Subject: Power tongs for turning steel coils

We equip steel service centres and need power-driven tongs that hang from a crane, grip a steel coil by its wall and turn it from eye upright to eye level, or back. We expect to order 12 a year, each for one customer's crane. This should be a mid-priced, sturdy machine. We will pay for a safe grip, but not for finish.

The coils weigh up to 10 t. Their eyes are 508 to 610 mm, their walls 240 to 540 mm and their widths 300 to 1,250 mm. Strip is often oiled, and the wraps are sometimes slack. A turned coil must be set down on a flat floor, anywhere the crane reaches, so a fixed turning station is no use.

There is one hook. Its own swivel is locked, it takes an 80 mm cross pin, and it is 110 mm thick. The crane leaves 3,000 kg for the tongs. Empty, they may reach no more than 4.2 m below the pin in any position.

A quarter turn of the largest coil should take no more than 50 s. The tongs must also swing the coil about the vertical, through any number of turns, with half a turn in 20 s.

A cable reel on the crane supplies 380 V three-phase, enough for motors of 8.3 kW in all. The operator stands clear of the load and must be able to see whether the grip is sound. The coil must stay held if the power fails, and nobody may be able to release it by mistake while it hangs.

The bays are full of scale dust, and rain blows in at the loading doors. Each machine will be proof-loaded to 125 percent before handover.

**Design reasoning**

**What the coil asks of the tongs**

A 10 t coil weighs 98.1 kN. With 2.5 t of tongs the hook carries 123 kN. Eye upright, the coil hangs by friction alone. Eye level, it rests on whatever stands in its eye. The widest coil has its middle 625 mm from the gripped end, and that distance decides the turning drive.

**Turning a load whose middle moves**

1. *The clamp hangs in chains and has no pivot.* A pivot in the clamp's beam would lie at least 625 mm from the middle of the widest coil: 98.1 kN × 0.625 m = 61 kN m. A pivot at the coil's middle needs a fork that spans a 1,690 mm coil. Instead, two roller chains run over sprockets on one shaft, and their four strands end at the clamp's two ends. Drawing the chains over turns the clamp while the load stays under the hook. The worst torque is then an estimated 12.3 kN m.

2. *Chain.* ISO 606 48A breaks at 500 kN. If one strand of each chain took all 12.5 t, it would carry 61 kN, a factor of 8. With 53 pitches, the empty clamp's lowest point is about 3.8 m below the hook pin, with its legs level and the jaw open.

3. *Tilt drive.* A 4 kW brake motor drives a 165:1 cycloidal reducer rated at 3,700 N m. Through a 26:100 gear pair at 97 percent, this makes 13.8 kN m. The shaft turns at 2.25 rpm. The largest coil needs 545 degrees of it, which takes 40 s.

4. *Shaft.* The sprocket at the shaft's free end overhangs its bearing by 116 mm. 61 kN × 116 mm on a 100 mm journal is 72 MPa in bending. At the gear's end, 12.3 kN m puts 95 MPa of shear on the spline's 87 mm root. Quenched and tempered 42CrMo4 of this size yields at about 550 MPa, or 317 in shear, so neither yields even at twice the load. Fatigue at the spline's notches, where the torque reverses, is still to be worked out.

**Holding oiled and slack coils**

5. *A fixed finger enters the eye, and a jaw slides along the beam outside.* Between its switches the jaw opens from 235 to 553 mm.

6. *The jaw's pad sits on an 8 degree wedge.* A plain clamp at a friction of 0.15 needs 98.1 / (2 × 0.15) = 327 kN on every coil, light ones included. On the wedge, a coil that starts to slip drags the pad down and tightens it. The grip rises to 98.1 / (0.3 + 0.146) = 220 kN at a friction of 0.3, and to about 330 kN at 0.15. The pad runs on four roller blocks, because a wedge that slides at a friction of 0.1 would need 0.24 at the pad, more than slack wraps give. Hardened teeth face both sides of the wall.

7. *A screw closes the jaw.* A 113 mm cylinder at 200 bar would also give 200 kN, but it needs a pump, and a leak loosens the grip. A Tr 80 × 10 screw locks itself. The first grip on the coil is 150 kN. The jaw's liners, 326 mm apart, then carry 150 × 0.52 / 0.326 = 239 kN each way. At a friction of 0.1 this costs 48 kN, so the screw must pull 200 kN. That takes 200 kN × 10 mm / (2π × 0.25) = 1,270 N m. The 880 N m gearmotor gives 1,280 through its 14:21 chain drive.

8. *Beam.* Two full-depth S690QL plates, 30 × 300 mm, with welded slideways have a section modulus of 1.12 million mm³. 330 kN × 0.52 m bends them to 153 MPa, and the screw's pull adds 17. With the widest coil level, the jaw's strands add up to 100 kN × 0.82 m. If slack wraps keep the grip at 330 kN, the beam then bears about 250 MPa.

**Swinging on a locked hook**

9. *The head turns on a hollow kingpin.* The tilt torque leans the head in the hook: 12.3 / (123 × 0.975) is 6 degrees. A spherical roller thrust bearing and a bronze bush take this lean between them. A 0.25 kW gearmotor gives 360 × 52/18 = 1,040 N m, against an estimated 420 for a 2 s start. It turns at 11.5 degrees a second.

10. *Power passes through the kingpin and a slip ring,* so the turns are unlimited. Cables to the clamp run in a carrier fixed to one load chain, then down its strand to a slack loop at the beam.

11. *Two load cells guard the coil.* One under the swivel senses a hanging load and blocks opening. One on the screw must read over 180 kN before a loaded clamp may tilt or slew. A lamp shows green when gripped, and red with a buzzer when a hanging load is not. Commands come by radio.

**How it is made, at 12 a year**

- Frame, bail, beam and jaw: S355 plate, thermally cut, then welded or bolted. The beam's sides and slideways and the finger's and jaw's cheeks are S690QL, which is preheated for welding. Castings would need patterns for a dozen pieces. Bearing, liner and roller seats in the weldments are machined after welding, which takes out the distortion.
- Shafts, gears and load sprockets: mostly 42CrMo4, turned, with teeth hobbed or milled and then hardened.
- Liners, screw nut and all bushes except the hardened ones on the chains' end pins: phosphor bronze, each with a path for grease.
- Covers: laser-cut sheet, mostly folded. The cabinet and hood are stainless.
- Bought: chains, bearings, gearmotors, load cells, roller blocks, switchgear and cable carrier.

**Order of assembly, and service**

1. Weld, machine and paint the bail, posts, beam and jaw.
2. Fit the swivel, its load cell, slew wheel, nut and slip ring, then the slew motor.
3. Fit the sprocket shaft, reducer, sprockets and gears, then close the frame. Dowels and diamond pins set the gear end plate true to the long post.
4. Put the pad in the jaw. Slide the jaw on from the beam's open end, and fit screw and nut, the jaw's upper bridge and the beam tip.
5. Fit the thrust bearing, clamp motor and drive chain.
6. Lay on the load chains, then fit the cabinet and cables, and set the limits.

The beam tip unbolts to release the jaw, and the toothed facings unscrew. Nineteen nipples take grease.

**Check against the brief**

- 10 t, oiled or slack: missed. The frictions are assumed, and must be tested. The wedge needs 0.146 at the pad, so 0.15 leaves almost nothing. The wedge must be flatter, with a longer travel that does not lower the jaw's toe, and all that bears its higher grip, or opens the jaw against it, must be worked out again.
- Walls of 240 to 540 mm: met for tight wraps, at 235 to 553. The widest wall has only 13 mm to spare, and the thinnest 5. On the thinnest wall, slack wraps that give more than 5 mm would let the jaw reach its closing switch before it grips: their give must be measured, and the jaw's closing travel lengthened to suit.
- Eye of 508 mm: met. The finger with its shoe is 350 mm deep at the root and 262 mm wide there. Its front corners clear the eye by only 11 mm.
- Width of 1,250 mm: to be tested, with the coil's end close against the beam. Its middle then lies about 690 mm below the beam's underside, past the jaw's anchors at 672. The clamp's own weight, an estimated 1.3 t centred at 65, brings the common centre back to about 618.
- Flat floor: met for level coils. With a 508 mm eye and a 240 mm wall, the coil's underside is 54 mm below the end cover's screws. Upright, a 300 mm wide coil meets only the lowest 178 mm of the shoe's teeth, because the jaw's toe reaches the floor first: to be tested.
- Hook: met, with an 80 mm pin and 120 mm between the bosses.
- 3,000 kg: 2,500 estimated, to be weighed.
- 4.2 m reach: met, about 3.8.
- Quarter turn in 50 s: met, 40. Half a swing in 20 s: met, about 18 with its ramps.
- 380 V and 8.3 kW: met. The motors total 8.25 kW.
- Power failure: spring brakes and the self-locking screw hold the coil. To be tested, with the release interlock and the lamp.
- Dust and rain: to be tested. Chains and slideways stay open and depend on grease.
- 125 percent proof load: to be tested. Turning the widest coil would then ask about 15 kN m, above the drive's rated 13.8. The makers of the motor and reducer must allow this overload first. Otherwise the reducer must be larger and its ratio about 12 percent higher, as the supply allows no larger motor; a quarter turn would then take about 45 s. With slack wraps as well, the beam's 250 MPa would rise to about 310. Lifting gear must bear twice its load without yielding, here 2 × 250 = 500 MPa. S355 yields at 345, so the beam, the finger's cheeks that run on inside it, and the jaw's cheeks are of S690QL, which yields at 690. Their welds gain nothing from the stronger steel in fatigue, and still need a fatigue check.
- Price: not costed.

Trade-offs I accept, with the changes that the first and third still need:

- The wedge takes up only 50 × tan 8° = 7 mm. A very slack coil can use that up, and a switch reports it. It must also bar the crane from hoisting, but not from lowering, by a radio link to each crane. This is missed: how the link breaks into the hoist's circuit, and what happens when its signal is lost, must be worked out with each crane's owner.
- The wedge stays tight after set-down until the screw opens the jaw.
- At 330 kN the most loaded liners bear over 60 MPa, and up to 95 with the widest coil level, standing still. At twice the load that is 190 MPa, which may crush the bronze: missed. The liners must be longer, or of a stronger bronze.
- If both opening switches fail, the screw pushes the jaw on its stop with about 260 kN before the torque limiter slips. The screw's small bronze collar then bears over 160 MPa and may be crushed, and the beam tip's four M12 bolts take 65 kN each, close to their limit. That is too much to hang on one switch and the controller. The second switch therefore stops the clamp motor and sets its brake without the controller, 2 mm before the stop. At 10 mm a second this leaves 0.2 s, and the brake sets within 0.05.

The flatter wedge, the radio link, the stronger liners and the fatigue checks of the welds and the shaft's spline must be settled before the design is released, because each guards against a falling or swinging load. The model still has the 8 degree wedge and the liners that may be crushed, and lacks the radio link.

design.py (build123d, millimetres) builds the pieces and their assembly, and ends with product, the parts list, where each made piece names the folder of its shop programs. Its other words: bodies: what moves as one, the first standing still; joins: how the copies of a body hold; joints: a tree, each at 0 in the pose drawn; stops: copies that meet at the end of a range; loops: pins that close a linkage; couples: gears, screws, belts and cables; springs: their two ends; cables: drawn only; order: each copy with the way it comes from, and how far; show: about six seconds of the product at work; stands: false if it is held, hung or bolted down; mounted: what a wall, door or bench holds; bends: pressed aside as the other moves; carries: the load of its use; yearly: how many are made in a year; spec: the ratings, loads, sizes and flows of such a product; drives: what moves each axis; tools: tool points with their payload; unit: two parts of one bought reducer or screw. Part 1 of 5:

FILE: design.py
"""Chain-hung tilting coil tongs for 10 t: a bail, a slewing head frame, two load chains and a screw clamp."""
import cmath
import math

from build123d import *


# ======================================================================== sizes
# Head sizes are measured from the point where the hook's axis meets the sprocket shaft; y runs along the shaft.
SLIP, RUN, BUSH_RUN, LOOSE = 0.04, 0.1, 0.2, 0.3  # taken off the shaft; a pressed bush closes by about half of its play
SNUG, TIGHT, BRONZE_TIGHT = 0.02, 0.06, 0.09  # put on the shaft
EDGE_BREAK = 0.4  # on all cut edges but teeth: milled on the large plates, brushed on sheet covers, filed on the rest; it isn't drawn
LEAD_IN, WELD_PULL, SEAT_DEPTH = 1, 2, 1.5  # WELD_PULL: room a side between welded walls; SEAT_DEPTH: milled after welding
SPLINE_M, SPLINE_FLOAT, HOB_ROOM = 2, 0.4, 20  # involute splines; DIN 5480 has stub teeth of 30 degrees, and these are hobbed like gears

# Bail
BASE_D, BASE_T, BASE_Z = 410, 40, 470
BASE_TOP = BASE_Z + BASE_T
CHEEK_T, CHEEK_Y, CHEEK_HALF, CHEEK_KNEE, CHEEK_R = 30, 80, 150, 800, 112
RIB_T, RIB_X, RIB_W, RIB_KNEE, RIB_TOP = 20, 80, 72, 700, 925
HOOK_Z, HOOK_D, HOOK_HALF, BOSS_D, BOSS_T = 975, 80, 132, 124, 20
KEEPER_T, KEEPER_W, KEEPER_H, KEEPER_ROOT, KEEPER_BOLT_X, KEEPER_BOLT_Z = 10, 100, 45, 33, 30, 60
CRADLE_T, CRADLE_R, CRADLE_L, CRADLE_ARC = 5, 42, 220, 170

# Swivel, between the posts
KINGPIN_D, KING_SEAT, KING_WHEEL_SEAT, KINGPIN_THREAD, KINGPIN_PITCH, KING_NUT_D, KING_NUT_H = 105, 100, 90, 85, 3, 140, 45
KING_TOP, KING_BORE, KING_STUB_D, KING_STUB_L, KING_FLAT, NUT_KEEPER_BOLTS = BASE_TOP + 20, 35, 80, 13, 32, [(50, y) for y in (-16, 16)]
DECK_T, DECK_TOP, DECK_BORE = 50, 425, 130
DECK_Z = DECK_TOP - DECK_T
THRUST_D, THRUST_H, THRUST_SEAT = 170, 42, 3  # spherical roller thrust bearing 29320, which with the bush takes the head's lean
THRUST_WASHER_D, THRUST_WASHER_H, THRUST_RACE_BORE, THRUST_RACE_H, THRUST_CENTRE, THRUST_SPHERE = 151, 26, 128, 20.5, -58, 115
BARREL_D, BARREL_L, BARREL_R, BARREL_LEAN, BARRELS = 15, 20, 105, 40, 20
WEIGH_CELL_D, WEIGH_CELL_BORE, CELL_H, CUP_FLOOR, CUP_RIM = 170, 106, 32, 12, 6  # each thrust bearing lies in a cup, which bears on a ring load cell
SLEW_CUP_D, SLEW_CUP_FLOOR, SLEW_CUP_GREASE_Z = 190, 8, -26
WEIGH_CELL_Z = DECK_Z + THRUST_SEAT - CELL_H
THRUST_Z = WEIGH_CELL_Z - SLEW_CUP_FLOOR - THRUST_H
SWIVEL_D, SWIVEL_H, SWIVEL_PCD, SWIVEL_BUSH_D, SEAL_D, SEAL_H = 280, 40, 190, 115, 130, 12
SWIVEL_FLOAT, SWIVEL_GREASE_Z, SWIVEL_GREASE_TURN = 1, 14, 150
SLEW_M, SLEW_WHEEL, SLEW_PINION, SLEW_FACE, SLEW_PINION_FACE = 4, 52, 18, 50, 56
SLEW_X, SLEW_Z = -SLEW_M * (SLEW_WHEEL + SLEW_PINION) / 2, THRUST_Z - SLEW_FACE
KING_THREAD_Z = (SLEW_Z - KING_NUT_H, SLEW_Z - 7)
KING_END = KING_THREAD_Z[0] - KING_STUB_L
SHELF_T, SHELF_Z, SHELF_SCREWS_X, SLEW_PCD, SLEW_SPIGOT, SLEW_SHAFT_D, SLEW_SHOULDER = 20, SLEW_Z - 35, (-147, -202), 110, 80, 35, 32
SLIP_RING_D, SLIP_RING_L, SLIP_RING_SCREWS, SLIP_RING_ARM_Z, BOX_SCREW = 52, 76, [(16 * s, 28 * s) for s in (-1, 1)], 135, 48

# Head frame
FRAME_Y0, FRAME_Y1, FRAME_HALF, FRAME_TOP, FRAME_LOW, SIDE_T, CROSS_T = -710, 490, 260, 160, -140, 20, 40
POST_Y, POST_HALF, POST_LOW, FOOT_HALF, FOOT_Z, FAN_HOLE = 115, 225, -165, 215, -510, 300
POST_OUT = POST_Y + CROSS_T
CROSS_Y = (FRAME_Y0 + CROSS_T / 2, -POST_Y - CROSS_T / 2, POST_Y + CROSS_T / 2, FRAME_Y1 - CROSS_T / 2)
FRAME_BOLTS_Z = (-90, 10, 110)
DOWEL_D, DOWEL_L, DOWEL_OUT = 16, 32, 10  # blind dowels set the gear end plate true to the long post
DOWEL_Z, DIAMOND_Z = DOWELS_Z = -40, 60  # in each edge a round dowel sets the place, and a diamond pin the angle
DIAMOND_LAND, DIAMOND_ANGLE, DIAMOND_TIGHT = 3, 30, 0.04  # its shank is a force fit, H7/u6, so that it cannot turn
WAY_X, WAY_Z, WAY_D = 190, 183, 30  # cable ways through the posts
GUARD_T, GUARD_Z, GUARD_L = 8, -158, 135
CLEAT_X, CLEAT_Z, CLEAT_W, CLEAT_H = 185, 435, 64, 130

# Tilt drive
TILT_M, TILT_WHEEL, TILT_PINION, TILT_FACE, REDUCTION = 5, 100, 26, 70, 165
MOTOR_Z = -TILT_M * (TILT_WHEEL + TILT_PINION) / 2
CHAIN_Y, SPROCKET_TEETH, SPROCKET_D, SPROCKET_W, HUB_D, HUB_L = 255, 10, 284, 44, 130, 90
WHEEL_Y, WHEEL_PCD, WHEEL_FLANGE_D, WHEEL_FLANGE_T, WHEEL_DOWEL_D = 354, 175, 220, 25, 16
HUB_END, SHAFT_END = CHAIN_Y + HUB_L / 2, WHEEL_Y + TILT_FACE
JOURNAL_D, BEARING_D, BEARING_W, BEARING_STOP, BEARING_FLOAT, CAP_PCD, CAP_T = 100, 150, 37, 6, 3, 182, 14  # spherical roller bearing 23020
BEARING_Y, SEAT_D, SLEEVE_D, SHAFT_SPLINE, QUILL_SPLINE = POST_Y + BEARING_STOP, 97, 112, 46, 36
END_WASHER_D, END_WASHER_T, END_BOLT_R, SPINDLE_D = 104, 10, 24, 12
NOSE_D, NOSE_BEARING_D, NOSE_BEARING_W, NOSE_Y, NOSE_CAP_D, NOSE_PCD = 120, 180, 28, 454, 235, 208  # ball bearing 6024, outboard of the tilt wheel
BALL_D, BALLS, BALL_CIRCLE = 19, 15, (NOSE_D + NOSE_BEARING_D) / 2
NOSE_END, CAM_Y = NOSE_Y + NOSE_BEARING_W, FRAME_Y1 + CAP_T
QUILL_D, QUILL_Y0, QUILL_Y1, QUILL_SPLIT = 108, 163, 350, 255
PINION_END = SHAFT_END + WHEEL_Y - QUILL_Y1
TAIL_D, TAIL_BEARING_D, TAIL_BEARING_W, TAIL_Y, TAIL_PCD = 50, 90, 23, 457, 118  # spherical roller bearing 22210
REDUCER_FLANGE_D, REDUCER_FLANGE_T, REDUCER_SPIGOT, REDUCER_PCD, REDUCER_SPLIT = 370, 20, 290, 335, -100
MOTOR_Y, MOTOR_BACK, COWL_D, COWL_Y = -322, -560, 205, -700
MOTOR_FLANGE_D, MOTOR_FLANGE_T, MOTOR_PCD, MOTOR_SPIGOT, MOTOR_SPIGOT_H, MOTOR_SHAFT_D = 250, 14, 215, 180, 4, 28  # IEC 60072 flange FF215
CAM_SCREWS = [(x, 0) for x in (-48, 48)]

# Covers and cabinet
SHEET, THIN, PAN_T = 2, 1.5, 3
GEAR_COVER_TOP, PAN_TOP, PAN_Y0, COVER_HALF, TAB_H, TAB_SCREW_X, TAB_SCREW_UP, FLAP_SCREW_Z = 285, 205, -505, 266, 40, 90, 26, 138
SWIVEL_SCREWS = [(y, DECK_TOP - DECK_T / 2) for y in (-85, 85)]
CAB_W, CAB_H, CAB_D, CAB_BACK = 400, 390, 140, -360
CAB_X0, CAB_X, CAB_FRONT, CAB_TOP = POST_HALF - CAB_W, POST_HALF - CAB_W / 2, CAB_BACK - CAB_D, PAN_TOP + CAB_H
CAB_FEET = [(x, y) for x in (-152, 202) for y in (-385, -480)]
FLOOR_WAYS = [(-54, -415), (0, -415), (140, -382), (177, -382)]
SIDE_WAYS = [(-475, 236), (-440, 236), (-405, 236), (-480, 345)]
RAILS_Z, RAIL_L, RAIL_SCREW_X = (480, 340), 360, 171  # top-hat rail IEC 60715, 35 x 7.5
DOOR_Z, DOOR_H, DOOR_D, DOOR_OPEN, DOOR_MOST, HINGE_R, HINGES_Z = 379, 338, 18, 185, 223, 7, (260, 500)
GASKET_W, GASKET_T, DOOR_GAP, DOOR_INSET, FRONT_RIM = 10, 6, 4, 4, 16  # the door's edges squeeze the foam by a third
DOOR_Y, LOCK_X, LOCK_GRIP = CAB_FRONT - DOOR_GAP - DOOR_D, POST_HALF - 40, DOOR_D + DOOR_GAP + THIN
HINGE_X, HINGE_Y = CAB_X0 - HINGE_R - 0.5, CAB_FRONT - DOOR_GAP / 2
STAY_T, STAY_W = 4, 30
STAY_LOW, STAY_TOP, STAY_FOOT = STAY_SCREWS = complex(CAB_BACK - STAY_W / 2, 235), complex(CAB_BACK - STAY_W / 2, 520), complex(CROSS_Y[1], 270)
RECEIVER, RECEIVER_SCREW, STOP_BUTTON, SIGNAL_LAMP = (-452, 460), 45, (-400, 415), (-430, 548)
INLET_X, INLET_SCREW, GLAND_D, FRAME_EARTH = 20, 85, 20, (-20, 135)

# Load chain, ISO 606 48A
PITCH, ROLLER_D, CHAIN_PIN_D, LINK_BORE, INNER_W, LINK_T, LINK_H, LINKS = 76.2, 47.6, 23.8, 24, 47.4, 9.5, 72, 53
OUTER_W = INNER_W + 2 * LINK_T + 0.4
PITCH_R = PITCH / 2 / math.sin(math.pi / SPROCKET_TEETH)
SEAT_R = ROLLER_D / 2 + 0.3
ANCHOR_L, ANCHOR_T, EYE_D, EYE_BUSH_D, PIN_BUSH_D = 120, 40, 126, 80, 40
TRUNNION_D, TRUNNION_PIN, TRUNNION_SPIGOT, TRUNNION_CAP_D, TRUNNION_CAP_T = 100, 70, 80, 112, 18
CAP_PIN_D, CAP_PIN_L, CAP_PIN_R, CAP_PIN_OUT = 8, 20, 22, 8  # keeps the cap from turning with the link

# Cable carrier, 35 x 60 inside, bend radius 77
TRACK_PITCH, TRACK_H, TRACK_W, TRACK_BEND, TRACK_LINKS, TRACK_ON_LINK = 62.5, 48, 80, 48, 40, 14
TRACK_START, TRACK_LEAD, TRACK_BOW, TRACK_FOOT, TRACK_SCREW = complex(362, 55), (0, -25, -65), 0.35, 45, 22
LUG_TOP, BRACKET_T, BRACKET_SCREWS = 48, 6, [(-CHAIN_Y + y, -20) for y in (-25, 25)]

# Clamp sizes: x runs along the beam from the finger's inner edge toward the end box, z up from the beam's underside.
TILT, TILT_MOST, SHAFT_RANGE, JAW_OPENS, JAW_CLOSES = 28, 90, [-190, 355], 110, 220
BALANCE = complex(-250, -65)  # the empty clamp's centre of gravity, which hangs under the hook; it shifts a little with the jaw
BODY_ANCHOR, JAW_ANCHOR = complex(395, 155), complex(-795, -672)
FINGER_GAP, FINGER_T, FINGER_ROOT, FINGER_TIP, FINGER_RIBS_Z = 102, 50, complex(300, -80), complex(160, -675), (-290, -465, -640)
SHOE_T, SHOE_R, SHOE_PROUD, SHOE_Z0, SHOE_Z1, SHOE_PIN_D, SHOE_PINS = 100, 240, 50, -670, -90, 50, ((90, -222), (48, -575))  # for a coil eye of 508
SOLE_T, SOLE_L, SOLE_LIP, SOLE_SEAT, SOLE_SCREWS = 25, 540, 15, 10, [(z, y) for z in (-220, 0, 220) for y in (-30, 30)]  # the shoe's liner
TOOTH_PITCH, TOOTH_DEPTH = 8, 3.8  # hardened teeth of 90 degrees across the shoe's liner and the pad's facings
FINGER_TOE, THROAT_Z, THROAT_R = -250, -20, 20  # the finger's cheeks run on inside the beam, past the end of the slideways
SOLE_X, SHOE_Z = SOLE_T - SHOE_PROUD, (SHOE_Z0 + SHOE_Z1) / 2
SOLE_ENDS = (SHOE_Z - SOLE_L / 2, SHOE_Z + SOLE_L / 2 + 1)
BEAM_T, BEAM_H, BEAM_TIP, BEAM_REAR, BEAM_REAR_TOP = 30, 300, -920, 565, 255
BEAM_IN = FINGER_GAP / 2 + FINGER_T
BEAM_OUT = BEAM_IN + BEAM_T
WAY_W, WAY_H, WAY_END = 45, 30, -140  # the bright running faces: the beam's own edge, widened by a strip
TIP_T, TIP_W, TIP_BOLTS = 60, 340, [(s * (BEAM_IN + BEAM_T / 2), z) for s in (-1, 1) for z in (70, 230)]
BOX_W, BOX_H, BOX_Z, BOX_FACE, BOX_T, REAR_T = 410, 650, 270, 640, 3, 20
BOX_SCREWS = [(y, BOX_Z + z) for y in (-180, 180) for z in (-240, 0, 240)]
HOOD_TOP, HOOD_FRONT, HOOD_HALF, HOOD_NOSE, HOOD_SCREW_Y, TIE_T, TIE_TOP, TIE_SCREW_Z, BAR = 577, -152, 200, 136, 70, 20, 400, 382, 20
HOOD_WAY_Z, BEAM_WAY, BEAM_WAY_D = 470, (290, 215), 40
HOOD_BOX_Y, HOOD_BOX_Z = 155, 390  # tilt sensor and junction box under the hood

# Clamp screw, Tr 80 x 10, and its drive
SCREW_Z, SCREW_D, SCREW_LEAD, SCREW_THREAD_END, SCREW_NECK, SCREW_SEAT, SCREW_END, SHAFT_D = 150, 80, 10, -390, 65, 60, -110, 50
BULKHEAD_X, BULKHEAD_T, THRUST_BUSH_D, THRUST_FLANGE, TAIL_BUSH_D, TAIL_BUSH_L, SCREW_TAIL = -340, 50, 75, 10, 50, 45, 40
PULL_D, PULL_H, PULL_THREAD, PULL_PITCH, PULL_NUT_D, PULL_NUT_H = 110, 30, 56, 2, 90, 42  # roller thrust bearing 89312
GRIP_CELL_X, GRIP_CELL_D, GRIP_CELL_BORE, BULKHEAD_LOW = BULKHEAD_X + BULKHEAD_T - THRUST_SEAT, 125, 64, 30
PULL_X, SCREW_CUP_D = GRIP_CELL_X + CELL_H + CUP_FLOOR, GRIP_CELL_D + 2 * CUP_RIM
SCREW_TURN, DRIVE_SPLINE, MUFF_D, MUFF_L, MUFF_PIN_D = -30, 22, 70, 104, 12
MUFF_X = SCREW_END + MUFF_PIN_D / 2 + SPLINE_FLOAT
GRIP_MOTOR_Z, GRIP_FLANGE_D, GRIP_PCD, GRIP_SPIGOT, GRIP_SHAFT_D = SCREW_Z + 259, 230, 200, 130, SPLINE_M * (DRIVE_SPLINE + 2)
DRIVE_PITCH, DRIVE_ROLLER, DRIVE_INNER, DRIVE_TOOTH_W, DRIVE_TEETH, DRIVEN_TEETH = 31.75, 19.05, 19.6, 18.4, 14, 21  # ISO 606 20B-1, 34 links
DRIVE_SEAT_R, DRIVE_X, DRIVE_SHOULDER, DRIVE_END, LIMITER_ENDS, LIMITER_SCREW = DRIVE_ROLLER / 2 + 0.15, 610, 567, 621, (-37, 23), 16
UNIT_BOLTS, INSERT_SCREW = [(y, SCREW_Z + z) for y in (-55.5, 55.5) for z in (-55.5, 55.5)], 51  # flange bearing FY 50
LID_SCREWS = [(x, y) for x in (BEAM_TIP - TIP_T / 2, BULKHEAD_X + BULKHEAD_T / 2) for y in (-80, 80)]

# Sliding jaw
JAW_IN, JAW_T, JAW_BACK, JAW_TOP, LEDGE_W, LEDGE_H = 155, 40, BEAM_TIP + JAW_OPENS, 385, 20, 30
JAW_OUT = JAW_IN + JAW_T
LINER_T, LINER_L, LINER_LIP, LINER_SCREW, SHIM_T, SLIDE_PLAY, SIDE_PLAY, BRIDGE_T = 20, 100, 20, 30, 1.5, 0.2, 0.5, 40
LINER_Y = BEAM_IN + WAY_W / 2
UPPER_Z, LOWER_Z = BEAM_H + SLIDE_PLAY + LINER_T + SHIM_T, SEAT_DEPTH - SLIDE_PLAY - LINER_T - SHIM_T
UPPER_X, LOWER_X = (-800, -380), (JAW_BACK, BULKHEAD_X - JAW_CLOSES)
UPPER_LINERS, LOWER_LINERS, BRIDGE_SCREWS_X = (-745, -432), (-758, -612), (-770, -590, -410)
JAW_SENSORS, JUNCTION_X, WINDOW_L, SWITCH_SHORT, BACKUP_SHORT = ((-720, -40), (-500, 40), (-720, 40)), -610, 40, 5, 2  # open, shut, and the second opening switch
NUT_PLATE_X, NUT_PLATE_T, NUT_D, NUT_L, NUT_FLANGE_D, NUT_FLANGE_T, NUT_PCD, GUSSET_Y, GUSSET_T = -750, 50, 110, 120, 170, 30, 142, 66, 20
CHAIN_STOP, CHAIN_STOP_D, CHAIN_STOP_L, CHAIN_STOP_SPIGOT = (-560, 60), 46, 140, 30
JAW_KNEE, JAW_HEEL, JAW_THROAT, JAW_THROAT_R, CLIP_OFF = complex(JAW_BACK, 100), complex(-665, -715), (-537, -15), 150, 10
SPINE_X, SPINE_TOP, SPINE_T, TOE_X, TOE_W, TOE_T = -890, -200, 12, -535, 50, 20
GREASE_PLUG = (-555, -625)  # a screw in each cheek closes the hole through which the wedge's races are greased

# Wedge pad
# The screw closes with 200 kN, of which 150 reach the coil and press its wraps together. A coil that then slips drags the pad down its rollers, which needs a friction of 0.146.
# The wedge stays tight when the coil is set down, until the screw opens the jaw; then the spring lifts the pad, and two buffers stop it under the lower bridge.
WEDGE, WEDGE_FOOT, WEDGE_TRAVEL, FACE_T = 8, complex(-584, -695), 50, 20
PAD_X, PAD_T, PAD_W, PAD_L, PAD_LIP_H, PAD_LIP_T = -538, 20, 306, 620, 20, 12
FACING_L, FACING_THIN, FACING_THICK, FACING_SEAT, FACING_SCREWS = 592, 16, 30, 8, [(s, y) for s in (-240, 0, 240) for y in (28, 120)]
FACING_AT = PAD_L - FACING_L / 2
RUNNER_Y, RUNNER_T, RUNNER_START, GUIDE_SCREWS, RUNNER_SCREWS = 70, 40, 10, (240, 412), (130, 330, 530)
ROLL_W, ROLL_H, ROLL_L, ROLL_FOOT, ROLL_SCREWS = 40, 26, 126, 19, [(y, s) for y in (-15, 15) for s in (-34, 34)]  # linear roller bearing 26126
ROLL_BLOCKS = [(k * RUNNER_Y, s) for k in (-1, 1) for s in (80, 505)]
ROLL_SEAT_W, ROLL_SEAT_L, ROLL_SEAT_R, RACE = 44, 150, 11, ROLL_H - SEAT_DEPTH
ROLL_HOLES = [(y + dy, s + ds) for y, s in ROLL_BLOCKS for dy, ds in ROLL_SCREWS]
BUFFER_X, BUFFER_D, BUFFER_H, BUFFER_STUD, BUFFER_STUD_L, BUFFER_RUN = -585, 40, 15, 8, 15, 7  # the guide slots run on past the buffers' stroke
GUIDE_D, GUIDE_L, GUIDE_RUN = 16, 50, BUFFER_RUN + WEDGE_TRAVEL + 3
GUIDE_SLOT_L, GUIDE_SLOT_W, GUIDE_SLOTS = GUIDE_RUN + GUIDE_D, GUIDE_D + 1, [(k * RUNNER_Y, s + BUFFER_RUN - GUIDE_RUN / 2) for k in (-1, 1) for s in GUIDE_SCREWS]
LUG_T, SPRING_AT, SPRING_UP, ROD_D, ROD_L = 20, 240, 45, 20, 380
SPRING_L, SPRING_FREE, SPRING_D, SPRING_WIRE, SPRING_COILS = 330, 375, 38, 7, 30
WEDGE_SENSOR_AT, SENSOR_PROUD, SENSOR_GAP = SPRING_AT + SPRING_L - WEDGE_TRAVEL + 8, 2, 4  # the spring's lug reaches it 8 before the pad meets the toe bar

# Standard parts
COARSE = {4: 0.7, 5: 0.8, 6: 1, 8: 1.25, 10: 1.5, 12: 1.75, 16: 2}
TAP_DRILL = {4: 3.3, 6: 5, 8: 6.8, 10: 8.5, 12: 10.2, 16: 14}
CLEAR = {4: 4.5, 5: 5.5, 6: 6.6, 8: 9, 10: 11, 12: 13.5, 16: 17.5}
HEXAGON = {5: (8, 3.5, 4.7), 6: (10, 4, 5.2), 8: (13, 5.3, 6.8), 10: (16, 6.4, 8.4), 12: (18, 7.5, 10.8), 16: (24, 10, 14.8)}  # flats, head, nut
SHOULDER = {16: (12, 18, 24, 11)}  # ISO 7379, by shoulder: thread and its length, head and its height
KEYS = {8: (7, 4, 3.3), 10: (8, 5, 3.3), 16: (10, 6, 4.3)}  # DIN 6885, by width: height, depth in shaft and hub
KING_KEY, SLEW_KEY, MOTOR_KEY, KING_KEY_Z = (16, 45), (10, 50), (8, 45), SLEW_Z + SLEW_FACE / 2
SENSOR_D, SENSOR_L = 18, 75


# ======================================================================== places
def way(degrees):
    return cmath.rect(1, math.radians(degrees))


def heading(vector):
    return math.degrees(cmath.phase(vector))


def xy(point):
    return point.real, point.imag


AXES = {"+Z": ((1, 0, 0), (0, 0, 1)), "-Z": ((1, 0, 0), (0, 0, -1)), "-Y": ((1, 0, 0), (0, -1, 0)), "+Y": ((1, 0, 0), (0, 1, 0)), "+X": ((0, 1, 0), (1, 0, 0)), "-X": ((0, -1, 0), (-1, 0, 0))}
SIDES = ((-1, "-Y"), (1, "+Y"))
FLANKS = ((-1, "-X"), (1, "+X"))


def at(x, y, z, axis="+Z", turn=0):
    """A place whose own z points along the axis, turned about it."""
    return Location(Plane((x, y, z), *AXES[axis])) * Rot(0, 0, turn)


def radial(d, z, turn=0):
    """A place on a cylinder about z, pointing outward."""
    return Rot(0, 0, turn) * at(d / 2, 0, z, "+X")


def ring(pcd, count, first=0):
    return [xy(pcd / 2 * way(first + 360 * k / count)) for k in range(count)]


def solve(miss, a, b):
    """Newton's method for two unknowns."""
    for _ in range(60):
        here = miss(a, b)
        if abs(here) < 1e-7:
            break
        by_a, by_b = (miss(a + 1e-4, b) - here) / 1e-4, (miss(a, b + 1e-4) - here) / 1e-4
        area = (by_a.conjugate() * by_b).imag
        a, b = a - (here.conjugate() * by_b).imag / area, b - (by_a.conjugate() * here).imag / area
    return a, b


def hang(tilt, jaw):
    """The taut load chain: the sprocket's angle, the height of the clamp's centre of gravity, and the pins from anchor to anchor."""
    step, middle = 360 / SPROCKET_TEETH, LINKS // 2 - 1

    def lay(angle, height):
        near, far = (1j * height + (p - BALANCE) * way(-tilt) for p in (BODY_ANCHOR, JAW_ANCHOR + jaw))
        top = round(middle + angle / step)
        seats = {k: PITCH_R * way(90 - angle + (k - middle) * step) for k in range(top - 4, top + 5)}
        first = min(seats, key=lambda k: heading(seats[k] - near))
        last = max(seats, key=lambda k: heading(seats[k] - far))
        return near, far, first, last, seats

    def miss(angle, height):
        near, far, first, last, seats = lay(angle, height)
        return complex(abs(seats[first] - near) - ANCHOR_L - first * PITCH, abs(seats[last] - far) - ANCHOR_L - (LINKS - last) * PITCH)

    angle, height = solve(miss, 5 * (tilt - TILT), -1650)
    near, far, first, last, seats = lay(angle, height)
    rising = [near + (ANCHOR_L + k * PITCH) * way(heading(seats[first] - near)) for k in range(first)]
    falling = [far + (ANCHOR_L + k * PITCH) * way(heading(seats[last] - far)) for k in range(LINKS - last)]
    return angle, height, [near, *rising, *(seats[k] for k in range(first, last + 1)), *falling[::-1], far]


def headings(pins):
    return [heading(b - a) % 360 for a, b in zip(pins, pins[1:])]


def drape(pins):
    """The cable carrier's pins and its links' headings, from the bracket down, through the U and up along the load chain."""
    a, b = pins[TRACK_ON_LINK + 1:TRACK_ON_LINK + 3]
    rise = heading(b - a)
    end = (a + b) / 2 + complex(-TRACK_FOOT, -LUG_TOP - TRACK_H / 2) * way(rise)

    def lay(fall, knee):
        return [*TRACK_LEAD, *(max(fall - TRACK_BOW * min(k, 16) - TRACK_BEND * max(k - knee, 0), rise - 360) for k in range(TRACK_LINKS - len(TRACK_LEAD)))]

    turns = lay(*solve(lambda fall, knee: TRACK_START + TRACK_PITCH * sum(map(way, lay(fall, knee))) - end, -77, 20))
    return [TRACK_START + TRACK_PITCH * sum(map(way, turns[:k])) for k in range(TRACK_LINKS + 1)], turns


def link_at(pin, turn, y):
    return HEAD * at(pin.real, y, pin.imag, "-Y", turn)


def on_incline(along, up=0):
    """A point of the jaw, measured along the wedge's incline and square to it."""
    return xy(WEDGE_FOOT + complex(up, along) * way(WEDGE))


SHAFT_ANGLE, HANG_Z, PINS = hang(TILT, 0)
TURNS = headings(PINS)
TRACK_PINS, TRACK_TURNS = drape(PINS)
CLAMP_ORIGIN = 1j * HANG_Z - BALANCE * way(-TILT)
HEAD = Pos(0, 0, -(CLAMP_ORIGIN + FINGER_TIP * way(-TILT)).imag)
CLAMP = HEAD * Pos(CLAMP_ORIGIN.real, 0, CLAMP_ORIGIN.imag) * Rot(0, TILT, 0)
INCLINE = CLAMP * Pos(WEDGE_FOOT.real, 0, WEDGE_FOOT.imag) * Rot(0, -WEDGE, 0) * at(0, 0, 0, "+X")
SHAFT = HEAD * at(0, 0, 0, "+Y", SHAFT_ANGLE)
DRIVE = HEAD * at(0, 0, MOTOR_Z, "+Y")
QUILL = DRIVE * Rot(0, 0, 270 + 180 / TILT_PINION + (90 - SHAFT_ANGLE) * TILT_WHEEL / TILT_PINION)
SLEW = HEAD * at(SLEW_X, 0, SHELF_Z)
SLEW_OUT = SLEW * Rot(0, 0, 180 / SLEW_PINION)
BEAM_AXIS = CLAMP * at(0, 0, SCREW_Z, "+X", 90)
SCREW = BEAM_AXIS * Rot(0, 0, SCREW_TURN)
GRIP = CLAMP * at(BEAM_REAR, 0, GRIP_MOTOR_Z, "+X", 90)
DOOR = HEAD * at(HINGE_X, HINGE_Y, 0, "+Z", -DOOR_OPEN) * Pos(-HINGE_X, -HINGE_Y, 0)
INCLINE_L = (LOWER_Z - BRIDGE_T - WEDGE_FOOT.imag) / way(WEDGE).real
SLOPE = math.tan(math.radians(WEDGE))

# ======================================================================== features
DOWN, UP = (Align.CENTER, Align.CENTER, Align.MAX), (Align.CENTER, Align.CENTER, Align.MIN)


def plate(outline, thickness, z=0, mode=Mode.ADD, throat=None):
    """throat: a corner and the radius that rounds it."""
    with BuildSketch(Plane.XY.offset(z)) as sketch:
        Polygon(*outline, align=None)
        if throat:
            fillet(sketch.vertices().sort_by_distance(throat[0])[0], throat[1])
    extrude(sketch.sketch, thickness, dir=(0, 0, 1), mode=mode)


def block(x0, x1, y0, y1, z0, z1, mode=Mode.ADD):
    with Locations(((x0 + x1) / 2, (y0 + y1) / 2, (z0 + z1) / 2)):
        Box(abs(x1 - x0), abs(y1 - y0), abs(z1 - z0), mode=mode)


def turned(start, outside, inside=(), edge=LEAD_IN, mode=Mode.ADD):
    """Revolves steps (diameter, up to z) about z, with a chamfer on every outer corner."""
    def stairs(steps):
        return [complex(d / 2, z) for (d, end), begin in zip(steps, [start, *(z for _, z in steps)]) for z in (begin, end)]

    corners = stairs(outside) + stairs(inside or [(0, outside[-1][1])])[::-1]
    outline = []
    for before, corner, after in zip(corners[-1:] + corners, corners, corners[1:] + corners):
        come, go = corner - before, after - corner
        size = min(edge, 0.4 * abs(come), 0.4 * abs(go))
        outer = size and corner.real and (come.conjugate() * go).imag > 0
        outline += [corner - size * come / abs(come), corner + size * go / abs(go)] if outer else [corner]
    with BuildSketch(Plane.XZ) as sketch:
        Polygon(*map(xy, outline), align=None)
    revolve(sketch.sketch, Axis.Z, mode=mode)


def drilled(places, d, depth):
    with Locations(*places):
        Cylinder(d / 2, depth, align=DOWN, mode=Mode.SUBTRACT)


def through(points, d, thickness):
    drilled([(x, y, thickness) for x, y in points], d, thickness)


def tapped(places, d, depth, drill_depth=None):
    """The thread, and the tap drill three pitches deeper unless it goes right through."""
    drilled(places, d, depth)
    drilled(places, TAP_DRILL[d], drill_depth or depth + 3 * COARSE[d])


def sunk(places, d, mouth, depth):
    drilled(places, d, depth)
    with Locations(*places):
        Cone(d / 2, mouth / 2, (mouth - d) / 2, align=DOWN, mode=Mode.SUBTRACT)


def bored(points, d, thickness):
    """A machined bore with its lead-in."""
    sunk([(x, y, thickness) for x, y in points], d, d + 2 * LEAD_IN, thickness)


def bearing_seat(point, d, depth, shoulder):
    """A seat in a cross plate, with a shoulder for the outer ring."""
    through([point], shoulder, CROSS_T)
    sunk([(*point, CROSS_T)], d, d + 2 * LEAD_IN, depth)


def key_place(d, z, key, turn=0):
    return Rot(0, 0, turn) * at(d / 2 - KEYS[key[0]][1], 0, z, "+X", 90)


def key_seat(d, z, key, turn=0, mode=Mode.SUBTRACT):
    with BuildSketch(Plane(key_place(d, z, key, turn))) as sketch:
        SlotOverall(key[1], key[0])
    extrude(sketch.sketch, KEYS[key[0]][0], mode=mode)


def keyway(d, key, z0, z1, both=False):
    reach = d / 2 + KEYS[key[0]][2]
    block(-reach * both, reach, -key[0] / 2, key[0] / 2, z0, z1, Mode.SUBTRACT)


def backlash(module):
    return 0.06 * module


def tooth_gaps(module, teeth, z0, z1, arcs=False):
    """Cuts involute teeth of 20 degrees, with a tooth on +x. arcs: on fine teeth, root and flank are one arc each."""
    pitch = module * teeth / 2
    base, root, tip = pitch * way(20).real, pitch - 1.25 * module, pitch + 1.1 * module

    def involute(r):
        pressure = math.acos(min(base / r, 1))
        return math.tan(pressure) - pressure

    def flank(r):
        return cmath.rect(r, (math.pi * module / 2 + backlash(module)) / (2 * pitch) + involute(r) - involute(pitch))

    def root_fillet(degrees):
        """What the hob's rounded tip leaves."""
        run = (pitch - root - nose) * math.tan(math.radians(degrees))
        return (complex(root + nose, run) - nose * way(-degrees)) * cmath.rect(1, (land - run) / pitch)

    nose = 0.25 * module
    land = (math.pi * module / 2 + backlash(module)) / 2 - 1.25 * module * math.tan(math.radians(20)) - nose * math.tan(math.radians(35))
    low = abs(root_fillet(70))
    points = [*map(root_fillet, (0, 25, 45, 60)), *(flank(low + (tip - low) * k / 5) for k in range(6))]
    with BuildSketch() as gap:
        with BuildLine():
            for side in (points, [p.conjugate() for p in points]):
                if arcs:
                    ThreePointArc(*(xy(side[k]) for k in (0, 2, 4)))
                    ThreePointArc(*(xy(side[k]) for k in (4, 6, 9)))
                else:
                    Spline(*map(xy, side))
            Line(xy(points[0]), xy(points[0].conjugate()))
            Polyline(xy(points[-1]), (tip + module, 0), xy(points[-1].conjugate()))
        make_face()
    with BuildSketch(Plane.XY.offset(z0)) as gaps:
        with PolarLocations(0, teeth, 180 / teeth):
            add(gap.sketch)
    extrude(gaps.sketch, z1 - z0, dir=(0, 0, 1), mode=Mode.SUBTRACT)


def spline_sizes(teeth):
    """Across the shaft's teeth, the hub's bore, and the neck into which the hob runs out."""
    return SPLINE_M * (teeth + 2), SPLINE_M * (teeth - 1.75), SPLINE_M * (teeth - 3)


def broach_outline(teeth):
    """Straight flanks that touch the involute on the pitch circle, with a groove on +x."""
    half = 90 / teeth
    flank = [SPLINE_M * (teeth / 2 * way(half) + reach * way(half - 20)) for reach in (1.25, -1.1)]
    return [xy(p * way(360 * k / teeth)) for k in range(teeth) for p in (flank[1].conjugate(), flank[0].conjugate(), *flank)]


def splined_bore(teeth, z0, z1):
    plate(broach_outline(teeth), z1 - z0, z0, Mode.SUBTRACT)


def sprocket_gaps(pitch, teeth, seat, z0, z1, first):
    """Cuts roller seats; each flank is an arc about the next roller."""
    radius, half = pitch / 2 / math.sin(math.pi / teeth), 180 / teeth
    beside = radius * way(2 * half)
    flank = [beside + (pitch - seat) * way(half - 90 + swing) for swing in (0, 20, 40)]
    with BuildSketch() as gap:
        with BuildLine():
            ThreePointArc(xy(flank[0]), (radius - seat, 0), xy(flank[0].conjugate()))
            ThreePointArc(*map(xy, flank))
            ThreePointArc(*(xy(p.conjugate()) for p in flank))
            Polyline(xy(flank[2]), (radius + pitch, 0), xy(flank[2].conjugate()))
        make_face()
    with BuildSketch(Plane.XY.offset(z0)) as gaps:
        with PolarLocations(0, teeth, first):
            add(gap.sketch)
    extrude(gaps.sketch, z1 - z0, dir=(0, 0, 1), mode=Mode.SUBTRACT)


def setback(t):
    """The outer radius of a bend: 1.5 t inside, 2.5 t in plate."""
    return (2.5 if t < 6 else 3.5) * t


def flange(a, b, t, height, height_b=None, up=True, angle=90):
    """Folds a flange from the edge a to b of a flat that lies to its left, between z = 0 and t. Heights are outside sizes."""
    a, b, outer, side = Vector(*a), Vector(*b), setback(t), 1 if up else -1
    along = (b - a).normalized()
    out = along.cross(Vector(0, 0, 1))
    edge = Plane((a + b) / 2 + Vector(0, 0, t / 2), along, out)
    hinge = Axis(a + Vector(0, 0, outer if up else t - outer), along * -side)
    with BuildSketch(edge) as section:
        Rectangle((b - a).length, t)
    revolve(section.sketch, hinge, angle)
    with BuildSketch() as leg:
        Polygon(a, a + out * (height - outer), b + out * ((height_b or height) - outer), b, align=None)
    extrude(leg.sketch.rotate(hinge, angle), t, dir=Vector(0, 0, 1).rotate(Axis((0, 0, 0), hinge.direction), angle))


def tray(x0, x1, y0, y1, t, height):
    """A flat with four flanges and open corners; sizes are outside."""
    s, gap = setback(t), 0.5
    corners = [complex(x0 + s, y0 + s), complex(x1 - s, y0 + s), complex(x1 - s, y1 - s), complex(x0 + s, y1 - s)]
    plate(map(xy, corners), t)
    for a, b in zip(corners, corners[1:] + corners):
        relief = gap * (b - a) / abs(b - a)
        flange(xy(a + relief), xy(b - relief), t, height)


def tangent(point, centre, radius, side):
    """Where a line from the point touches a circle."""
    return centre + radius * way(heading(point - centre) + side * math.degrees(math.acos(radius / abs(point - centre))))


def mirrored(half):
    return [*half, *((-x, y) for x, y in half[::-1])]


def frame_edge(heights):
    return [Location(Plane((s * FRAME_HALF, z, CROSS_T / 2), z_dir=(s, 0, 0))) for s in (-1, 1) for z in heights]


def frame_threads():
    tapped(frame_edge(FRAME_BOLTS_Z), 16, 30)


def dowel_places(z):
    return [HEAD * at(s * (FRAME_HALF + DOWEL_OUT - DOWEL_L), y, z, axis) for y in CROSS_Y[2:] for s, axis in FLANKS]


def frame_dowels():
    drilled(frame_edge(DOWELS_Z), DOWEL_D, DOWEL_L - DOWEL_OUT + 2)


# ======================================================================== bail
def make_bail_base():
    with BuildPart() as part:
        Cylinder(BASE_D / 2, BASE_T, align=UP)
        bored([(0, 0)], KINGPIN_D, BASE_T)
        through([(x, s * (CHEEK_Y + CHEEK_T / 2)) for x in (-60, 60) for s in (-1, 1)], CLEAR[8], BASE_T)  # clamping holes, which the cheeks cover
    return part.part


def make_kingpin():
    """Hollow for the supply. The nut draws the slew wheel tight against a shoulder, and its keeper lies on the flat."""
    with BuildPart() as part:
        turned(KING_END, [(KING_STUB_D, KING_THREAD_Z[0]), (KINGPIN_THREAD, KING_THREAD_Z[1]), (KINGPIN_THREAD - 5, SLEW_Z + 1), (KING_WHEEL_SEAT - SLIP, THRUST_Z),
                          (KING_SEAT + SNUG, DECK_TOP - SWIVEL_H - 2), (KINGPIN_D - BUSH_RUN, BASE_TOP), (135, KING_TOP)])
        drilled([(0, 0, KING_TOP)], KING_BORE, KING_TOP - KING_END)
        for turn in (0, 180):
            key_seat(KING_WHEEL_SEAT, KING_KEY_Z, KING_KEY, turn)
        block(KING_FLAT, KING_STUB_D, -KING_STUB_D, KING_STUB_D, KING_END, KING_THREAD_Z[0], Mode.SUBTRACT)
        tapped([(0, BOX_SCREW, KING_TOP), *((s * BOX_SCREW, 0, KING_TOP) for s in (-1, 1))], 6, 14)
        tapped([at(x, y, KING_END, "-Z") for x, y in SLIP_RING_SCREWS], 6, 12)
    return part.part


def make_bail_cheek():
    touch = tangent(complex(CHEEK_HALF, CHEEK_KNEE), 1j * HOOK_Z, CHEEK_R, 1)
    with BuildPart() as part:
        with BuildSketch():
            with BuildLine():
                Polyline(*mirrored([xy(touch), (CHEEK_HALF, CHEEK_KNEE), (CHEEK_HALF, BASE_TOP)]))
                ThreePointArc(xy(touch), (0, HOOK_Z + CHEEK_R), (-touch.real, touch.imag))
            make_face()
        extrude(amount=CHEEK_T, dir=(0, 0, 1))
        bored([(0, HOOK_Z)], HOOK_D, CHEEK_T)
        tapped([(s * KEEPER_BOLT_X, HOOK_Z + KEEPER_BOLT_Z, CHEEK_T) for s in (-1, 1)], 10, 18, CHEEK_T)
    return part.part


def make_bail_rib():
    with BuildPart() as part:
        plate([(0, BASE_TOP + 12), (12, BASE_TOP), (RIB_W, BASE_TOP), (RIB_W, RIB_KNEE), (8, RIB_TOP), (0, RIB_TOP)], RIB_T)
    return part.part


def make_pin_boss():
    with BuildPart() as part:
        turned(0, [(BOSS_D, BOSS_T)], [(HOOK_D, BOSS_T)])
    return part.part


def make_pin_cradle():
    """Takes the hook pin while it is drawn back."""
    with BuildPart() as part:
        with BuildSketch(Plane.YZ):
            Rectangle(CRADLE_L, CRADLE_T, align=(Align.MIN, Align.MIN))
        revolve(axis=Axis((0, 0, CRADLE_R + CRADLE_T), (0, -1, 0)), revolution_arc=CRADLE_ARC)
    return part.part


def make_hook_pin():
    d, face = HOOK_D - LOOSE, CHEEK_Y + CHEEK_T
    with BuildPart() as part:
        turned(-HOOK_HALF, [(d, -face - KEEPER_T - 0.5), (2 * KEEPER_ROOT - 1, -face + 0.5), (d, face - 0.5), (2 * KEEPER_ROOT - 1, face + KEEPER_T + 0.5), (d, HOOK_HALF)])
    return part.part


def make_pin_keeper():
    with BuildPart() as part:
        with BuildSketch():
            with Locations((0, KEEPER_ROOT + KEEPER_H / 2)):
                RectangleRounded(KEEPER_W, KEEPER_H, 4)
        extrude(amount=KEEPER_T)
        through([(s * KEEPER_BOLT_X, KEEPER_BOLT_Z) for s in (-1, 1)], CLEAR[10], KEEPER_T)
    return part.part


# ======================================================================== swivel
def make_slew_wheel():
    with BuildPart() as part:
        turned(0, [(SLEW_M * (SLEW_WHEEL + 2), SLEW_FACE)], [(KING_WHEEL_SEAT, SLEW_FACE)])
        tooth_gaps(SLEW_M, SLEW_WHEEL, 0, SLEW_FACE)
        keyway(KING_WHEEL_SEAT, KING_KEY, 0, SLEW_FACE, both=True)
    return part.part


def make_slew_pinion():
    with BuildPart() as part:
        turned(0, [(SLEW_M * (SLEW_PINION + 2), SLEW_PINION_FACE)], [(SLEW_SHAFT_D, SLEW_PINION_FACE)])
        tooth_gaps(SLEW_M, SLEW_PINION, 0, SLEW_PINION_FACE)
        keyway(SLEW_SHAFT_D, SLEW_KEY, 0, SLEW_PINION_FACE, both=True)
    return part.part


SLEW_CUP_NIPPLE, SCREW_CUP_NIPPLE = radial(SLEW_CUP_D, SLEW_CUP_GREASE_Z), radial(SCREW_CUP_D, -PULL_H / 2)


def thrust_cup(d, race_seat, height, floor, bore, cell_seat, nipple):
    """Backs the whole race of a thrust bearing, which lies below z = 0. Its skirt keeps the grease in."""
    top = floor + THRUST_SEAT
    with BuildPart() as part:
        turned(2 - height, [(d, top)], [(race_seat, 0), (bore, floor), (cell_seat, top)], edge=0.5)
        drilled([nipple], 10, 20)
    return part.part


def make_slew_bearing_cup():
    """Its seats are H7, and pass the bearing's side load on to the deck."""
    return thrust_cup(SLEW_CUP_D, THRUST_D, THRUST_H, SLEW_CUP_FLOOR, WEIGH_CELL_BORE, WEIGH_CELL_D, SLEW_CUP_NIPPLE)


def make_pinion_washer():
    with BuildPart() as part:
        Cylinder(28, 5, align=UP)
        through([(0, 0)], CLEAR[10], 5)
    return part.part


def ring_nut(d, thread, height):
    """A round nut with two holes for a hook spanner."""
    turned(0, [(d, height)], [(thread, height)])
    drilled([at(0, s * d / 2, height / 2, axis) for s, axis in SIDES], 9, 9)


def make_kingpin_nut():
    """The keeper's holes are marked off with the nut drawn tight."""
    with BuildPart() as part:
        ring_nut(KING_NUT_D, KINGPIN_THREAD, KING_NUT_H)
        tapped([at(x, y, 0, "-Z") for x, y in NUT_KEEPER_BOLTS], 8, 18)
    return part.part


def make_nut_keeper():
    with BuildPart() as part:
        block(KING_FLAT + LOOSE, 64, -30, 30, 0, KEEPER_T)
        fillet(part.edges().filter_by(Axis.Z), 4)
        through(NUT_KEEPER_BOLTS, CLEAR[8], KEEPER_T)
    return part.part


SWIVEL_NIPPLE = radial(SWIVEL_D, SWIVEL_GREASE_Z, SWIVEL_GREASE_TURN)


def make_swivel_housing():
    """The bail rests on its collar when the hook is slack."""
    top = BASE_Z - SWIVEL_FLOAT - DECK_TOP
    with BuildPart() as part:
        turned(-SWIVEL_H, [(DECK_BORE - RUN, 0), (SWIVEL_D, SWIVEL_H), (150, top)], [(SWIVEL_BUSH_D, SWIVEL_H - SEAL_H), (SEAL_D, top)])
        tapped([SWIVEL_NIPPLE], 10, 12, SWIVEL_D / 2)
        through(ring(SWIVEL_PCD, 6), CLEAR[10], SWIVEL_H)
        drilled([(x, y, SWIVEL_H) for x, y in ring(SWIVEL_PCD, 6)], 18, 11)
    return part.part


def bush(d, bore, length, tight=BRONZE_TIGHT, grease=None):
    """grease: the height and angle of a hole through the wall."""
    with BuildPart() as part:
        turned(0, [(d + tight, length)], [(bore, length)])
        if grease:
            drilled([radial(d + tight, *grease)], 6, d / 2)
    return part.part


def make_swivel_bush():
    return bush(SWIVEL_BUSH_D, KINGPIN_D, 2 * SWIVEL_H - SEAL_H, grease=(SWIVEL_H + SWIVEL_GREASE_Z, SWIVEL_GREASE_TURN))


def make_deck():
    """Its top face here is the underside, which rests on the weigh cell."""
    half = POST_HALF - SHEET
    with BuildPart() as part:
        block(-half, half, -POST_Y, POST_Y, 0, DECK_T)
        through([(0, 0)], DECK_BORE, DECK_T)
        drilled([(0, 0, DECK_T)], WEIGH_CELL_D, THRUST_SEAT)
        tapped([at(x, y, 0, "-Z") for x, y in ring(SWIVEL_PCD, 6)], 10, 20, DECK_T)
        tapped([at(s * half, y, DECK_T / 2, axis) for s, axis in FLANKS for y, _ in SWIVEL_SCREWS], 6, 14)
    return part.part


def make_slew_shelf():
    half = POST_Y - WELD_PULL
    with BuildPart() as part:
        block(-77, 64, -half, half, 0, SHELF_T)
        bored([(0, 0)], SLEW_SPIGOT, SHELF_T)
        through(ring(SLEW_PCD, 4, 45), CLEAR[8], SHELF_T)
        tapped([at(x - SLEW_X, s * half, SHELF_T / 2, axis) for s, axis in SIDES for x in SHELF_SCREWS_X], 10, 20)
    return part.part


def shim(screws, d, height, margin):
    """Fills the gap to a welded wall; its thickness is chosen on assembly."""
    with BuildPart() as part:
        block(min(screws) - margin, max(screws) + margin, -height / 2, height / 2, 0, WELD_PULL)
        through([(x, 0) for x in screws], CLEAR[d], WELD_PULL)
    return part.part


def make_shelf_shim():
    return shim(SHELF_SCREWS_X, 10, SHELF_T, 15)


# ======================================================================== head frame
def post_holes(hand):
    """What both posts have; their top face here is the outer one."""
    tapped([(x, y, CROSS_T) for x, y in ring(CAP_PCD, 6)], 10, 20)
    through([(hand * x, SHELF_Z + SHELF_T / 2) for x in SHELF_SCREWS_X], CLEAR[10], CROSS_T)
    through([(s * WAY_X, WAY_Z) for s in (-1, 1)], WAY_D, CROSS_T)
    frame_threads()


POST_SIDE = [(FRAME_HALF, FRAME_LOW), (FRAME_HALF, FRAME_TOP), (POST_HALF, FRAME_TOP), (POST_HALF, DECK_TOP)]


def make_short_post():
    with BuildPart() as part:
        plate(mirrored([(FOOT_HALF - 30, POST_LOW), *POST_SIDE]), CROSS_T)
        bored([(0, 0)], BEARING_D, CROSS_T)
        post_holes(1)
        tapped([(s * TAB_SCREW_X, PAN_TOP + TAB_SCREW_UP, CROSS_T) for s in (-1, 1)], 6, 14)
        tapped([at(POST_HALF, STAY_FOOT.imag, CROSS_T / 2, "+X")], 8, 16)
    return part.part

def make_long_post():
    touch = tangent(complex(FRAME_HALF, FRAME_LOW), 1j * MOTOR_Z, MOTOR_Z - FOOT_Z, -1)
    with BuildPart() as part:
        with BuildSketch():
            with BuildLine():
                Polyline(*mirrored([xy(touch), *POST_SIDE]))
                ThreePointArc(xy(touch), (0, FOOT_Z), (-touch.real, touch.imag))
            make_face()
        extrude(amount=CROSS_T, dir=(0, 0, 1))
        bearing_seat((0, 0), BEARING_D, CROSS_T - BEARING_STOP, 140)
        post_holes(-1)
        frame_dowels()
        through([(0, SLIP_RING_ARM_Z)], CLEAR[6], CROSS_T)
        bored([(0, MOTOR_Z)], REDUCER_SPIGOT, CROSS_T)
        through([(x, MOTOR_Z + y) for x, y in ring(REDUCER_PCD, 8, 22.5)], CLEAR[12], CROSS_T)
        tapped([(s * TAB_SCREW_X, GEAR_COVER_TOP + TAB_SCREW_UP, CROSS_T) for s in (-1, 1)], 6, 14)
    return part.part


END_OUTLINE = mirrored([(FOOT_HALF, FOOT_Z), (FOOT_HALF, MOTOR_Z), (FRAME_HALF, FRAME_LOW), (FRAME_HALF, FRAME_TOP)])


def make_fan_end_plate():
    with BuildPart() as part:
        plate(END_OUTLINE, CROSS_T)
        through([(0, MOTOR_Z)], FAN_HOLE, CROSS_T)
        frame_threads()
        tapped([at(INLET_X + s * INLET_SCREW, FRAME_TOP, CROSS_T / 2, "+Y") for s in (-1, 1)], 6, 14)
        tapped([at(*FRAME_EARTH, 0, "-Z")], 6, 14)
    return part.part


def make_gear_end_plate():
    with BuildPart() as part:
        plate(END_OUTLINE, CROSS_T)
        frame_threads()
        frame_dowels()
        bearing_seat((0, MOTOR_Z), TAIL_BEARING_D, FRAME_Y1 - TAIL_Y, 82)
        tapped([(x, MOTOR_Z + y, CROSS_T) for x, y in ring(TAIL_PCD, 4, 45)], 10, 20, CROSS_T)
        bored([(0, 0)], NOSE_BEARING_D, CROSS_T)
        tapped([(x, y, CROSS_T) for x, y in ring(NOSE_PCD, 4, 45)], 10, 20, CROSS_T)
        tapped([(s * TAB_SCREW_X, FLAP_SCREW_Z, CROSS_T) for s in (-1, 1)], 6, 14)
    return part.part


def make_side_plate():
    with BuildPart() as part:
        block(FRAME_Y0, FRAME_Y1, FRAME_LOW, FRAME_TOP, 0, SIDE_T)
        through([(y, z) for y in CROSS_Y for z in FRAME_BOLTS_Z], CLEAR[16], SIDE_T)
        tapped([(y, z, SIDE_T) for y, z in BRACKET_SCREWS], 8, 12)
        drilled([at(y, z, 0, "-Z") for y in CROSS_Y[2:] for z in DOWELS_Z], DOWEL_D, DOWEL_OUT + 2)
    return part.part


def make_chain_guard():
    """A trough close under the sprocket, which strips the chain off the teeth."""
    with BuildPart() as part:
        block(-25, 25, 0, GUARD_L, 0, GUARD_T)
        flange((25, 0), (25, GUARD_L), GUARD_T, 72, angle=25)
        flange((-25, GUARD_L), (-25, 0), GUARD_T, 72, angle=25)
    return part.part


def make_cleat_plate():
    """A tag line or a test lead is tied off here."""
    with BuildPart() as part:
        with BuildSketch():
            RectangleRounded(CLEAT_W, CLEAT_H, 10)
        extrude(amount=CHEEK_T)
        through([(0, 35)], 20, CHEEK_T)
    return part.part


# ======================================================================== tilt drive
SHAFT_SPLINES = ((1 - HUB_END, HUB_L - HUB_END), (HUB_END - HUB_L, SHAFT_END - 1))


def make_sprocket_shaft():
    tip, _, neck = spline_sizes(SHAFT_SPLINE)
    seat, journal, end, hub = SEAT_D - RUN, JOURNAL_D + SNUG, BEARING_Y + BEARING_W - 1, HUB_END - HUB_L
    with BuildPart() as part:
        turned(1 - HUB_END, [(tip, -hub), (neck, HOB_ROOM - hub), (seat, -end), (journal, -BEARING_Y), (SLEEVE_D, BEARING_Y), (journal, end), (seat, hub - HOB_ROOM), (neck, hub), (tip, SHAFT_END - 1)])
        for ends in SHAFT_SPLINES:
            tooth_gaps(SPLINE_M, SHAFT_SPLINE, *ends, arcs=True)
        tapped([at(0, s * END_BOLT_R, z, axis) for s in (-1, 1) for z, axis in ((1 - HUB_END, "-Z"), (SHAFT_END - 1, "+Z"))], 12, 24)
    return part.part


def make_sprocket():
    with BuildPart() as part:
        turned(-HUB_L / 2, [(HUB_D, -SPROCKET_W / 2), (SPROCKET_D, SPROCKET_W / 2), (HUB_D, HUB_L / 2)], [(spline_sizes(SHAFT_SPLINE)[1], HUB_L / 2)], edge=2)
        sprocket_gaps(PITCH, SPROCKET_TEETH, SEAT_R, -SPROCKET_W / 2, SPROCKET_W / 2, 90)
        splined_bore(SHAFT_SPLINE, -HUB_L / 2, HUB_L / 2)
    return part.part


def make_spacer_sleeve():
    length = CHAIN_Y - HUB_L / 2 - BEARING_Y - BEARING_W
    with BuildPart() as part:
        turned(0, [(SLEEVE_D, length)], [(SEAT_D, length)])
    return part.part


def make_bearing_cap(play=RUN):
    """Centred on the outer ring, which it holds against the long post's shoulder."""
    depth = BEARING_STOP + BEARING_W - CROSS_T + play
    with BuildPart() as part:
        turned(0, [(210, CAP_T)], [(BEARING_D + BUSH_RUN, depth), (138, depth + 2), (SLEEVE_D + 1, CAP_T)], edge=0.5)
        through(ring(CAP_PCD, 6), CLEAR[10], CAP_T)
    return part.part


def make_floating_cap():
    """The bearing in the short post is free to find its place."""
    return make_bearing_cap(BEARING_FLOAT)


WHEEL_DOWELS = ring(WHEEL_PCD, 4, 22.5)  # they take the torque, which reverses in every tilt


def make_wheel_hub():
    """Its hollow nose runs in the gear end plate, and keeps the wheel square to the pinion."""
    with BuildPart() as part:
        turned(HUB_END, [(HUB_D, WHEEL_Y - WHEEL_FLANGE_T), (WHEEL_FLANGE_D, WHEEL_Y), (HUB_D - SLIP, NOSE_Y), (NOSE_D + SNUG, NOSE_END)],
               [(spline_sizes(SHAFT_SPLINE)[1], SHAFT_END), (END_WASHER_D + 2, NOSE_END)])
        drilled([(x, y, WHEEL_Y) for x, y in ring(WHEEL_PCD, 8)], CLEAR[16], WHEEL_FLANGE_T)
        drilled([(x, y, WHEEL_Y) for x, y in WHEEL_DOWELS], WHEEL_DOWEL_D, WHEEL_FLANGE_T)
        splined_bore(SHAFT_SPLINE, HUB_END, SHAFT_END)
    return part.part


def make_tilt_wheel():
    with BuildPart() as part:
        Cylinder(TILT_M * (TILT_WHEEL + 2) / 2, TILT_FACE, align=UP)
        bored([(0, 0)], HUB_D, TILT_FACE)
        through(ring(325, 6), 105, TILT_FACE)  # lightening holes
        tapped([(x, y, TILT_FACE) for x, y in ring(WHEEL_PCD, 8)], 16, 30)
        through([(x, -y) for x, y in WHEEL_DOWELS], WHEEL_DOWEL_D, TILT_FACE)
        tooth_gaps(TILT_M, TILT_WHEEL, 0, TILT_FACE)
    return part.part


def make_end_washer():
    """Clamps the hubs on the shaft; the D-hole drives the cam switch."""
    with BuildPart() as part:
        with BuildSketch():
            Circle(END_WASHER_D / 2)
            with BuildSketch(mode=Mode.SUBTRACT):
                Circle(SPINDLE_D / 2 + 0.15)
                with Locations((SPINDLE_D - 1.35, 0)):
                    Rectangle(SPINDLE_D, SPINDLE_D, mode=Mode.SUBTRACT)
        extrude(amount=END_WASHER_T)
        through([(0, s * END_BOLT_R) for s in (-1, 1)], CLEAR[12], END_WASHER_T)
    return part.part


PINION_SPLINE = (QUILL_SPLIT + 2, QUILL_Y1 - 35)


def make_pinion_shaft():
    tip, _, neck = spline_sizes(QUILL_SPLINE)
    with BuildPart() as part:
        turned(PINION_SPLINE[0], [(tip, PINION_SPLINE[1]), (neck, QUILL_Y1), (TILT_M * (TILT_PINION + 2), PINION_END), (58, TAIL_Y), (TAIL_D + SNUG, TAIL_Y + TAIL_BEARING_W)])
        tooth_gaps(TILT_M, TILT_PINION, QUILL_Y1, PINION_END)
        tooth_gaps(SPLINE_M, QUILL_SPLINE, *PINION_SPLINE)
    return part.part


def make_quill():
    """It floats on both splines like a gear coupling."""
    y0, y1 = QUILL_Y0 + SPLINE_FLOAT, QUILL_Y1 - SPLINE_FLOAT
    with BuildPart() as part:
        turned(y0, [(QUILL_D, y1)], [(spline_sizes(QUILL_SPLINE)[1], y1)])
        splined_bore(QUILL_SPLINE, y0, y1)
    return part.part


def make_pinion_cap():
    with BuildPart() as part:
        turned(TAIL_Y + TAIL_BEARING_W - FRAME_Y1, [(TAIL_BEARING_D - RUN, 0), (145, CAP_T)], [(78, 2), (0, CAP_T)])
        through([(0, 0)], 10, CAP_T)
        through(ring(TAIL_PCD, 4, 45), CLEAR[10], CAP_T)
    return part.part


def make_hub_cap():
    """Closes the seat in which the hub's bearing floats, and carries the cam switch."""
    with BuildPart() as part:
        turned(NOSE_END + BEARING_FLOAT - FRAME_Y1, [(NOSE_BEARING_D - RUN, 0), (NOSE_CAP_D, CAP_T)])
        drilled([(0, 0, CAP_T)], SPINDLE_D + 4, 2 * CAP_T)
        through(ring(NOSE_PCD, 4, 45), CLEAR[10], CAP_T)
        tapped([(x, y, CAP_T) for x, y in CAM_SCREWS], 6, 11)
    return part.part
